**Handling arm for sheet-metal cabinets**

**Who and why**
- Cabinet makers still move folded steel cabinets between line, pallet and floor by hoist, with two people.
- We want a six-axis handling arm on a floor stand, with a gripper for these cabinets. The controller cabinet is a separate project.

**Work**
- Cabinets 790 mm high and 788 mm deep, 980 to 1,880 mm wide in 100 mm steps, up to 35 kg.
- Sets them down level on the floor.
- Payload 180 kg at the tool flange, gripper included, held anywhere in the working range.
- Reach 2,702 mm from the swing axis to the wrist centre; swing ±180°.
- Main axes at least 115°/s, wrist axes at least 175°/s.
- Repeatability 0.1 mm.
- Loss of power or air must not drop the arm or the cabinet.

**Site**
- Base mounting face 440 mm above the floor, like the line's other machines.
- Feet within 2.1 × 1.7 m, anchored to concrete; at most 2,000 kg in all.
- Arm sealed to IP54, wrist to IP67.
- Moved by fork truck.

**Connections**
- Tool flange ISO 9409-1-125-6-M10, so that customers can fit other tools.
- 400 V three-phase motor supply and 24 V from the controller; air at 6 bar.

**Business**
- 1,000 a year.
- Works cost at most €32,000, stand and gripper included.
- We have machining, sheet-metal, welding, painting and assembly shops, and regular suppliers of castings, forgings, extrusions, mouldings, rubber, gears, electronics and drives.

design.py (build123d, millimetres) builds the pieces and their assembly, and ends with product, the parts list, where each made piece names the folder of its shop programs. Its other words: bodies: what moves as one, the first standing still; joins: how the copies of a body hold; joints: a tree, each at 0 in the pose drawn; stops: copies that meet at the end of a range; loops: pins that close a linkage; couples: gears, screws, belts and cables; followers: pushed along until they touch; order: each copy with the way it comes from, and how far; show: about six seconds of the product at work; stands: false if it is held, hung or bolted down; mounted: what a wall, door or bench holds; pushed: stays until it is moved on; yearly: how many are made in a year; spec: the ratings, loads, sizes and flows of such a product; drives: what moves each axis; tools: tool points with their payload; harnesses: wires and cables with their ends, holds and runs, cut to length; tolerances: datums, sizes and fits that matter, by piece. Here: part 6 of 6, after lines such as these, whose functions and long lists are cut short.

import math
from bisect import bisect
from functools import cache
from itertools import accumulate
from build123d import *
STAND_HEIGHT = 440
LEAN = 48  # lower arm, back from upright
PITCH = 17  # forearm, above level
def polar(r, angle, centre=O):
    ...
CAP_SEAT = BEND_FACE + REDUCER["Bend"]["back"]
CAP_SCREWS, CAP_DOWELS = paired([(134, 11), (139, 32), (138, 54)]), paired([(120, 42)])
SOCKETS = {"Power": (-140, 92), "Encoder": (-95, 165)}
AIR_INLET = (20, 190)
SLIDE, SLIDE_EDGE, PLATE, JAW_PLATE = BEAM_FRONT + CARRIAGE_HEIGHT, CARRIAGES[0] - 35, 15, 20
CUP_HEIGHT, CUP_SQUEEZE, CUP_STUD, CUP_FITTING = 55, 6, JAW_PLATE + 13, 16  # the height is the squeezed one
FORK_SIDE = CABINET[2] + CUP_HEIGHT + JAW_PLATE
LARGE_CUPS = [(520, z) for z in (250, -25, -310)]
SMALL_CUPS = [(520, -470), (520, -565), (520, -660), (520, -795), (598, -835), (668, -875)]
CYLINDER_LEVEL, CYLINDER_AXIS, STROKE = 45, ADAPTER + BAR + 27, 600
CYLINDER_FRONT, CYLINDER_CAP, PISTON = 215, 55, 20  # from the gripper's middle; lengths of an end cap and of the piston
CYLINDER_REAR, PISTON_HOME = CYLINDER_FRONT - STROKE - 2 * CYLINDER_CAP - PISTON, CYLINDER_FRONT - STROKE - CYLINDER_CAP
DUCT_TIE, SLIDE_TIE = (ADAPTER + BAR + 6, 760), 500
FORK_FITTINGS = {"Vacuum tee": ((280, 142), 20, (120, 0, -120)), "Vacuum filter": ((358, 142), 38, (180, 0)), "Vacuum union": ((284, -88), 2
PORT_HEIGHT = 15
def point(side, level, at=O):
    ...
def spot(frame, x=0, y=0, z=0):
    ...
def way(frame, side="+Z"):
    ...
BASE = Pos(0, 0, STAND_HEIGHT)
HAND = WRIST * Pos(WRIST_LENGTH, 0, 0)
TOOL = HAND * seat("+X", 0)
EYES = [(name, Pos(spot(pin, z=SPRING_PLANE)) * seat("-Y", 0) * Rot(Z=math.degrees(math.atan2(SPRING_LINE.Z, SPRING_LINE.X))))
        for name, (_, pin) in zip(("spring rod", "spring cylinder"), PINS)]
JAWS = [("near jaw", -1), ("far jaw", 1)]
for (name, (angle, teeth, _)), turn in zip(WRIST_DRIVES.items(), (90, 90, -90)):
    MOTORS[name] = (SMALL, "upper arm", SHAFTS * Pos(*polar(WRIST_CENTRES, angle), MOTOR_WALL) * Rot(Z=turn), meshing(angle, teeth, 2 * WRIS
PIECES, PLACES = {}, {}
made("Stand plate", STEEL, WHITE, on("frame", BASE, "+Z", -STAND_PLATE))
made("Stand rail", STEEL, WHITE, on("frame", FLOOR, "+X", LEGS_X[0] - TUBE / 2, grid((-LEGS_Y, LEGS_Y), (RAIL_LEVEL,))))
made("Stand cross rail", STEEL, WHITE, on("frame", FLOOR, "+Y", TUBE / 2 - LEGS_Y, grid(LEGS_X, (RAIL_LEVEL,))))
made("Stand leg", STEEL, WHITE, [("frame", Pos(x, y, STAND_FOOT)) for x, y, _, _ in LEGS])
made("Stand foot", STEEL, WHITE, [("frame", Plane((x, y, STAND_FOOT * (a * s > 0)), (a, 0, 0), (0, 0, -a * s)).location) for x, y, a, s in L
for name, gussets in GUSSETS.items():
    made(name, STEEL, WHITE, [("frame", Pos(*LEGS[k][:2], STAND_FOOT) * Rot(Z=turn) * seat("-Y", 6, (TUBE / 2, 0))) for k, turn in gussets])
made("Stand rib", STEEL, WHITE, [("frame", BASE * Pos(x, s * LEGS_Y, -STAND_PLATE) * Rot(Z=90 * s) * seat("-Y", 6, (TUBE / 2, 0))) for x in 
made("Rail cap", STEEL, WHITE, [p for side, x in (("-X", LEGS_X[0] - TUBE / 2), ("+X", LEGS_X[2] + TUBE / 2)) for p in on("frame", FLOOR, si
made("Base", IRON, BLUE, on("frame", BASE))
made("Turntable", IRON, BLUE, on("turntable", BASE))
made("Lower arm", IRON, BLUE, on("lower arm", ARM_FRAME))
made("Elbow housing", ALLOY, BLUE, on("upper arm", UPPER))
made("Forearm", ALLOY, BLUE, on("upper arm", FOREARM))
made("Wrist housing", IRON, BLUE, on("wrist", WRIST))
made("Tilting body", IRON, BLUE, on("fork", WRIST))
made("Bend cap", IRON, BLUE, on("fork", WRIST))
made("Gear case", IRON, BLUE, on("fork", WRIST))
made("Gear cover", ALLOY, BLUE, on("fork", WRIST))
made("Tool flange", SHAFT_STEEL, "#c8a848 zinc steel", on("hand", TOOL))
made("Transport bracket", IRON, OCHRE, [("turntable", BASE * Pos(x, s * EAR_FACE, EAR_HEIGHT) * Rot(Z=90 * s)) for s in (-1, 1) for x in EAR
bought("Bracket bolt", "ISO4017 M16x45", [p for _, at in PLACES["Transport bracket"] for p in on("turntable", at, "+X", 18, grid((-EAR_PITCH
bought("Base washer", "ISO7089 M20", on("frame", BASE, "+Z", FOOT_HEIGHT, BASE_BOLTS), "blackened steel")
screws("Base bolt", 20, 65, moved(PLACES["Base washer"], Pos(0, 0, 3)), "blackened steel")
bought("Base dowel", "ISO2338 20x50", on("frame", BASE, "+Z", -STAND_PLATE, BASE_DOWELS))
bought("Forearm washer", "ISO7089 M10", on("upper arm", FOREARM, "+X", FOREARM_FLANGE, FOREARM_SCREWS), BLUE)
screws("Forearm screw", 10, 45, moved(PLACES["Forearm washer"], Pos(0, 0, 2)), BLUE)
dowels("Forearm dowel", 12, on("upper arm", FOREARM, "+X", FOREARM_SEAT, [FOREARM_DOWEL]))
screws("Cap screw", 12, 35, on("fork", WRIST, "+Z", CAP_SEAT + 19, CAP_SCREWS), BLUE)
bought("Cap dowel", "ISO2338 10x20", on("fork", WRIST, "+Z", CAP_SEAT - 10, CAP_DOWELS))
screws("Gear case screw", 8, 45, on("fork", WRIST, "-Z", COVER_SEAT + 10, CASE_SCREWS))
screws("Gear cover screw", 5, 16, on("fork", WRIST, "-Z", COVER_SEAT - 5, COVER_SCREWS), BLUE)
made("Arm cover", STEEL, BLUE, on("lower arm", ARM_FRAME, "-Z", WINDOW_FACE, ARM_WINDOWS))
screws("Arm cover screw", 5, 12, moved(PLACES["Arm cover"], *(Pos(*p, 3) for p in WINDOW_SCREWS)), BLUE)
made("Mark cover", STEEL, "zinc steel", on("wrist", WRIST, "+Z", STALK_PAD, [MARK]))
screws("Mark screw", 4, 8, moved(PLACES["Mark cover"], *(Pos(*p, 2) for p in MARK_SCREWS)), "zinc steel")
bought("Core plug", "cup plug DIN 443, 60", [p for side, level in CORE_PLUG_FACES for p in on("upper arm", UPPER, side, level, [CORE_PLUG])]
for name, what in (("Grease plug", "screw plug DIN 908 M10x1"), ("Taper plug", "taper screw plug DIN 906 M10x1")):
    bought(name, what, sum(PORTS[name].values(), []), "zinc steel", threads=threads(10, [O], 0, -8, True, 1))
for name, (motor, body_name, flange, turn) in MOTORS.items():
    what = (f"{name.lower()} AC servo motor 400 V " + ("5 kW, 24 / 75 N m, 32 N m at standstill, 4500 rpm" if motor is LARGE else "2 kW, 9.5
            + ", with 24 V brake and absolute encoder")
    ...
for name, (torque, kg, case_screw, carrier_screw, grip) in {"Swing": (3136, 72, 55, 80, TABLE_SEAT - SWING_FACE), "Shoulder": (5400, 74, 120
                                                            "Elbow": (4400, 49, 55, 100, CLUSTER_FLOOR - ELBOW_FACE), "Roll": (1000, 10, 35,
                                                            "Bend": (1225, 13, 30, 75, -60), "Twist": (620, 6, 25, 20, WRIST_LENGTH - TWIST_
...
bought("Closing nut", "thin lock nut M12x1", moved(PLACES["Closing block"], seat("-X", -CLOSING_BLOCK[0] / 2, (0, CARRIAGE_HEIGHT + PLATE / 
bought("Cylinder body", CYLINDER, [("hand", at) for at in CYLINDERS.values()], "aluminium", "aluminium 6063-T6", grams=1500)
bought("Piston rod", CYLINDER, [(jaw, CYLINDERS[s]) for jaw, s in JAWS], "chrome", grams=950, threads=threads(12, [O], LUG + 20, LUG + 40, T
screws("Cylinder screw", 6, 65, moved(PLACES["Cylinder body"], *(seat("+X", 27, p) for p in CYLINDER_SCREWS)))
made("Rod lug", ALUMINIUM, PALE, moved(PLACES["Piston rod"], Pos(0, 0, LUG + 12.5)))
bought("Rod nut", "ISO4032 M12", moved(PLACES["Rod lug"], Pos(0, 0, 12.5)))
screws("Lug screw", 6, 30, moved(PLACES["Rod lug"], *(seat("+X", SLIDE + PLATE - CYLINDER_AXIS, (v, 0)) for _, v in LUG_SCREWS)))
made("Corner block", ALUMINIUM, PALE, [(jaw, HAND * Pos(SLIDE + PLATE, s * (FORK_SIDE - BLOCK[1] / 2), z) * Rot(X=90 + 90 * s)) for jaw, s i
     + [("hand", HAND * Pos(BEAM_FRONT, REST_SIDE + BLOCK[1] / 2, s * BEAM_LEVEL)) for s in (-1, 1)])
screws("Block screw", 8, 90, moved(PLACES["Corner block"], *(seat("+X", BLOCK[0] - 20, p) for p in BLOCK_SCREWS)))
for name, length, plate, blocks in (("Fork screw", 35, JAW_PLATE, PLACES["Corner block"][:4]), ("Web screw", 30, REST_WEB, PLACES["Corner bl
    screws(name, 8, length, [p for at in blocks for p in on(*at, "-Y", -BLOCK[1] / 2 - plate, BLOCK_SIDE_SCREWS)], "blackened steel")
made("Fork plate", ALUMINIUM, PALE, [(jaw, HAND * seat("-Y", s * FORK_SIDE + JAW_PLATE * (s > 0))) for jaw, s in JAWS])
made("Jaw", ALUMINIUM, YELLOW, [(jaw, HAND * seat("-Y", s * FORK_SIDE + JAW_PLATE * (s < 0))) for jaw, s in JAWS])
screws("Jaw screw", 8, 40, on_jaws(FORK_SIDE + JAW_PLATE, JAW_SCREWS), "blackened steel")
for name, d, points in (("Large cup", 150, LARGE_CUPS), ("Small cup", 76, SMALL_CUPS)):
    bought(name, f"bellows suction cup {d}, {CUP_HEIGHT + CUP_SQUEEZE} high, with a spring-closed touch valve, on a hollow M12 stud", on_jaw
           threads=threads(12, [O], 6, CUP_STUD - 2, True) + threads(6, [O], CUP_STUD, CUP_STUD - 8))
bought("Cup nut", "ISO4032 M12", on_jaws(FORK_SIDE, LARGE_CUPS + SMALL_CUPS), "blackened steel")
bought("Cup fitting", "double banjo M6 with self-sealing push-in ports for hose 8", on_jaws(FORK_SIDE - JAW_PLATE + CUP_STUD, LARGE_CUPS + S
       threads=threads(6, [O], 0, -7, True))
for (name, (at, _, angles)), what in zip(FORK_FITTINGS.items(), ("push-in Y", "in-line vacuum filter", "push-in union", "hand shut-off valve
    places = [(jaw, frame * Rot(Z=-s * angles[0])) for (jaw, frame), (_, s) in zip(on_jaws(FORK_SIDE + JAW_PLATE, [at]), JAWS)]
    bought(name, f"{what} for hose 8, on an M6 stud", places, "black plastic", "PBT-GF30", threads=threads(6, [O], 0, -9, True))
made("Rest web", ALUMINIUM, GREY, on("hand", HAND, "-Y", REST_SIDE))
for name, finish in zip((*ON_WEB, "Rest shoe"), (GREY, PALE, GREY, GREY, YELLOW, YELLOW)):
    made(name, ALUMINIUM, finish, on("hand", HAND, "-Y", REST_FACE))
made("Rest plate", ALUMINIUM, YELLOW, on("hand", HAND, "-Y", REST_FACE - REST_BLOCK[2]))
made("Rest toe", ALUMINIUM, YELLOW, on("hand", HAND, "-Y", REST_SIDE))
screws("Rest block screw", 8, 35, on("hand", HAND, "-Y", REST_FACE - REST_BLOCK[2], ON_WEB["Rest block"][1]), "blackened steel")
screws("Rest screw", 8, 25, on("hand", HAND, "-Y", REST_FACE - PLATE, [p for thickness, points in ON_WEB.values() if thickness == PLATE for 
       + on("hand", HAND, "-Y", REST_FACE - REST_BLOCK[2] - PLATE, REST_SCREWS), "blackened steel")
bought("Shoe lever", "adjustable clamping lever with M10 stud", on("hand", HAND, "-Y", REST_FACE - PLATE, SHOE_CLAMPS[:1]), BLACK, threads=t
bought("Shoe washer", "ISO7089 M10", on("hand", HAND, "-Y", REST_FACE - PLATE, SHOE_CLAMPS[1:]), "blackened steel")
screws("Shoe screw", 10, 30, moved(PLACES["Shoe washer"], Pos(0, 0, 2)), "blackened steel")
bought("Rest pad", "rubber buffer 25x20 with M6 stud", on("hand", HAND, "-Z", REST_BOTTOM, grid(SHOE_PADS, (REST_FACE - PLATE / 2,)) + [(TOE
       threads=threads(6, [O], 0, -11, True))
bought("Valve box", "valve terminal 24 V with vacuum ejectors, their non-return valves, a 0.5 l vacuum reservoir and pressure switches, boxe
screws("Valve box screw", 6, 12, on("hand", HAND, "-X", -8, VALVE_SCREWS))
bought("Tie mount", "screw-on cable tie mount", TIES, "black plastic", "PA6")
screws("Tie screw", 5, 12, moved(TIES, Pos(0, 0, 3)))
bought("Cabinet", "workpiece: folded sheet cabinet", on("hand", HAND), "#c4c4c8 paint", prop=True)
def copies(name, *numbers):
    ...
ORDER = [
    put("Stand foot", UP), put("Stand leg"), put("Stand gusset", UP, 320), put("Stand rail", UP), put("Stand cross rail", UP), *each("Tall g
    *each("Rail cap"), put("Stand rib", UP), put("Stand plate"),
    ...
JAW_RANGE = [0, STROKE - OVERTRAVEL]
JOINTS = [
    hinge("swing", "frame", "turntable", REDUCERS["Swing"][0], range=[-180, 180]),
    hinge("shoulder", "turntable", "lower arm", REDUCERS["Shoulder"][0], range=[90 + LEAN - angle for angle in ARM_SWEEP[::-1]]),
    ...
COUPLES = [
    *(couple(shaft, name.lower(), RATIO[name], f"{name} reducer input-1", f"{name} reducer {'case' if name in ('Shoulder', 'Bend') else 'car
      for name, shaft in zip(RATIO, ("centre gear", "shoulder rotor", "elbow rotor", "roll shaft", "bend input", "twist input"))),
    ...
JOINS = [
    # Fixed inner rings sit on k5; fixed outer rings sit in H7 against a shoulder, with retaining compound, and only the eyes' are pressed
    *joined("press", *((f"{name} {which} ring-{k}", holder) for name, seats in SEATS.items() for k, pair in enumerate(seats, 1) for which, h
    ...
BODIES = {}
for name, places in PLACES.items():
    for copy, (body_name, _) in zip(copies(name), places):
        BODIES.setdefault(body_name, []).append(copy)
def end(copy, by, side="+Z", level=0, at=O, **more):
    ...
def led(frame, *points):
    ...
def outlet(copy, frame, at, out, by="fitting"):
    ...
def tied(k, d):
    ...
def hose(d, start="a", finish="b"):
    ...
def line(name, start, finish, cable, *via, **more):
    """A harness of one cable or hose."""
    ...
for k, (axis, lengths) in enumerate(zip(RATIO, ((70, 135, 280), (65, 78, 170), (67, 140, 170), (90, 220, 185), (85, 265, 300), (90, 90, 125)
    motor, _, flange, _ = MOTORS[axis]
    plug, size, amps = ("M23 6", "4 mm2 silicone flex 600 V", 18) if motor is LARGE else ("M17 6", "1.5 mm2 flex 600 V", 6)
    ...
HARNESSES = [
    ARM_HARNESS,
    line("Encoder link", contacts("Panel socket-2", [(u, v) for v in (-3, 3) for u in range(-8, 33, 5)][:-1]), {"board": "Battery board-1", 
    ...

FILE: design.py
for name, start, cable, length, (y, z), reach in (
        ("Power cable", end("Panel socket-1", "heavy-duty", level=18, amps=25), {"kind": "robot power cable", "d": 30, "amps": 18}, 770, SOCKETS["Power"], 635),
        ("Signal cable", end("Panel socket-2", "heavy-duty", level=18, amps=10, keyed="coding pins"), {"kind": "robot signal cable", "d": 22, "amps": 1}, 850, SOCKETS["Encoder"], 640),
        ("Air supply", end("Air bulkhead-1", "fitting", level=14), hose(8), 960, AIR_INLET, 620)):
    floor = cable["d"] / 2 + 1 - STAND_HEIGHT
    HARNESSES.append(line(name, start, {"by": "open", "at": spot(BASE, -850, y + 150, floor), "out": [0.8, -0.6, 0]}, cable, length,
                          *led(BASE, (25 - reach, y, z - 40), (-reach, y, z - 130), (-reach, y, -260), (-reach - 40, y + 30, floor + 50))))
for k, (jaw, s) in enumerate(JAWS, 1):
    outward, cups = "-Y" if s < 0 else "+Y", list(zip(copies("Cup fitting")[9 * k - 9:9 * k], LARGE_CUPS + SMALL_CUPS))
    side, outer = s * (FORK_SIDE - JAW_PLATE + CUP_STUD + CUP_FITTING / 2), s * (FORK_SIDE + JAW_PLATE + PORT_HEIGHT)

    def cup_port(cup, toward):
        (copy, at), angle = cup, math.degrees(math.atan2(toward[1] - cup[1][1], toward[0] - cup[1][0]))
        return outlet(copy, HAND, point("Y", side, polar(CUP_FITTING / 2, angle, at)), point("Y", 0, polar(1, angle)))

    def fork_port(name, n):
        at, reach, angles = FORK_FITTINGS[f"Vacuum {name}"]
        return outlet(f"Vacuum {name}-{k}", HAND, point("Y", outer, polar(reach, angles[n], at)), point("Y", 0, polar(1, angles[n])))

    HARNESSES.append(line(f"Vacuum feed {k}", end("Valve box-1", "fitting", outward, 30 + 90 * s, (25, 270)), fork_port("tee", 0), hose(8), DUCT_TIE[1] - 85 - 30 * s, "duct", 640,
                          *led(HAND, (50, s * 850, 226), (105, s * 915, 226), (155, s * 840, 226)), "slide", 300, *led(HAND, (185, s * 450, 230), (225, s * 510, 232), (245, outer - 10 * s, 205)),
                          holds={"duct": tied(2 * k - 1, 8), "slide": tied(2 * k, 8)}))
    HARNESSES += [line(f"Fork hose {k}{chr(97 + n)}", a, b, hose(8), *via) for n, (a, b, *via) in enumerate((
        (fork_port("tee", 1), fork_port("filter", 0), 20), (fork_port("filter", 1), cup_port(cups[0], (420, 150)), 170), (fork_port("tee", 2), fork_port("union", 0), 215),
        (fork_port("union", 1), fork_port("valve", 0), 87), (fork_port("valve", 1), cup_port(cups[3], (470, -310)), 360, *led(HAND, (475, outer, -215)))))]
    HARNESSES += [line(f"Cup hose {k}{chr(97 + n)}", cup_port(a, b[1]), cup_port(b, a[1]), hose(8), round(math.dist(a[1], b[1]) - CUP_FITTING + 0.3, 1), after=f"Jaw screw-{4 * k}")
                  for n, (a, b) in enumerate(zip(cups, cups[1:])) if b[1] != SMALL_CUPS[0]]
    # A cylinder's hoses lie in the gap between it and the beam, under the slides
    for name, port, valves, length in (("Open", CYLINDER_REAR + 15, (45, -20), (900, 730)), ("Close", CYLINDER_FRONT - 15, (-40, 65), (595, 375))):
        y, start = s * port, valves[k - 1]
        HARNESSES.append(line(f"{name} hose {k}", end("Valve box-1", "fitting", "+X", 48, (start, 245)), outlet(f"Cylinder body-{k}", HAND, (CYLINDER_AXIS, y, s * (CYLINDER_LEVEL + 27)), (0, 0, s)),
                              hose(6), length[k - 1], *led(HAND, (130, start, 215), (125, start, 120 if s > 0 else -50), (CYLINDER_AXIS + 15, math.copysign(120, y), s * 108), (CYLINDER_AXIS, y - math.copysign(40, y), s * 110))))

CARRYING = {"shoulder": LEAN, "elbow": LEAN - PITCH, "bend": 0}
product = {
    "name": "Six-axis handling arm, 180 kg, with stand and vacuum gripper",
    "yearly": 1000,
    "pieces": PIECES,
    "bodies": BODIES,
    "joins": JOINS,
    "joints": JOINTS,
    "couples": COUPLES,

    "loops": [{"between": ["spring cylinder", "lower arm"], "at": spot(EYES[1][1]), "axis": way(EYES[1][1])}],
    "followers": [{"joint": "stop lever", "between": ["Stop lever-1", "Turntable-1"], "pushed": True}],
    "stops": [{"joint": jaw, "at": end, "between": [f"{name}-{k}" for name in pair]} for k, (jaw, _) in enumerate(JAWS, 1)
              for end, pair in zip(JAW_RANGE, (("Slide plate", "Closing stop"), ("Piston rod", "Cylinder body")))],
    # Motor torque x ratio x 0.8, or the reducer's limit where that is less.
    # With 180 kg on the flange the elbow holds 3,850 N m. The gas spring leaves the shoulder 3,100 at full reach forward, and 6,050 stretched out over its back,
    # which at rest asks 26 N m of the motor, within its standstill torque. The twist motor turns with roll as well as bend
    "drives": [*({"joint": name.lower(), "by": [f"{name} stator-1", f"{name} rotor-1"], "rated": rated, "peak": peak, "speed": speed, "brake": True, **more} for name, rated, peak, speed, more in (
        ("Swing", 3136, 7840, 125, {}), ("Shoulder", 4490, 13500, 115, {}), ("Elbow", 4120, 11000, 125, {}),
        ("Roll", 990, 2500, 182, {}), ("Bend", 1020, 3060, 175, {"with": "roll"}), ("Twist", 620, 1550, 265, {"with": "bend"}))),
        *({"joint": jaw, "by": [f"Cylinder body-{k}", f"Piston rod-{k}"], "rated": 560, "peak": 630, "speed": 300} for k, (jaw, _) in enumerate(JAWS, 1))],
    "tools": [{"on": "Tool flange-1", "at": spot(TOOL), "payload_kg": 180}],  # the gripper and the cabinet count toward it, and don't come on top
    "harnesses": HARNESSES,
    "order": ORDER,
    "tolerances": {name: {"general": "ISO 2768-mK", "features": [{"at": [*p, CAP_SEAT + depth], "d": 10, "size": "H7", "position": 0.02} for p in CAP_DOWELS]}
                   for name, depth in (("Tilting body", -5), ("Bend cap", 5))},  # each pair of dowel holes is reamed in one set-up
    "stands": False,
    "mounted": copies("Stand foot"),  # by M20 floor anchors, which are the building's
    "spec": {"grams": 1020000 + 400000 + 38000 + 140000,
             "mates": [["Tool flange-1", "PCD 125"]]},
    "show": [{"move": {"swing": 90, "roll": 90, "twist": -90, **CARRYING}, "seconds": 2.5},
             {"move": {"shoulder": 101.7, "elbow": 44.7, "bend": -40}, "seconds": 2},
             {"move": {"near jaw": 400, "far jaw": 400}, "seconds": 1.6},
             {"move": {"near jaw": 0, "far jaw": 0}, "seconds": 1.6},
             {"move": CARRYING, "seconds": 2},
             {"move": dict.fromkeys(("swing", "shoulder", "elbow", "roll", "twist"), 0), "seconds": 2.5}],
}
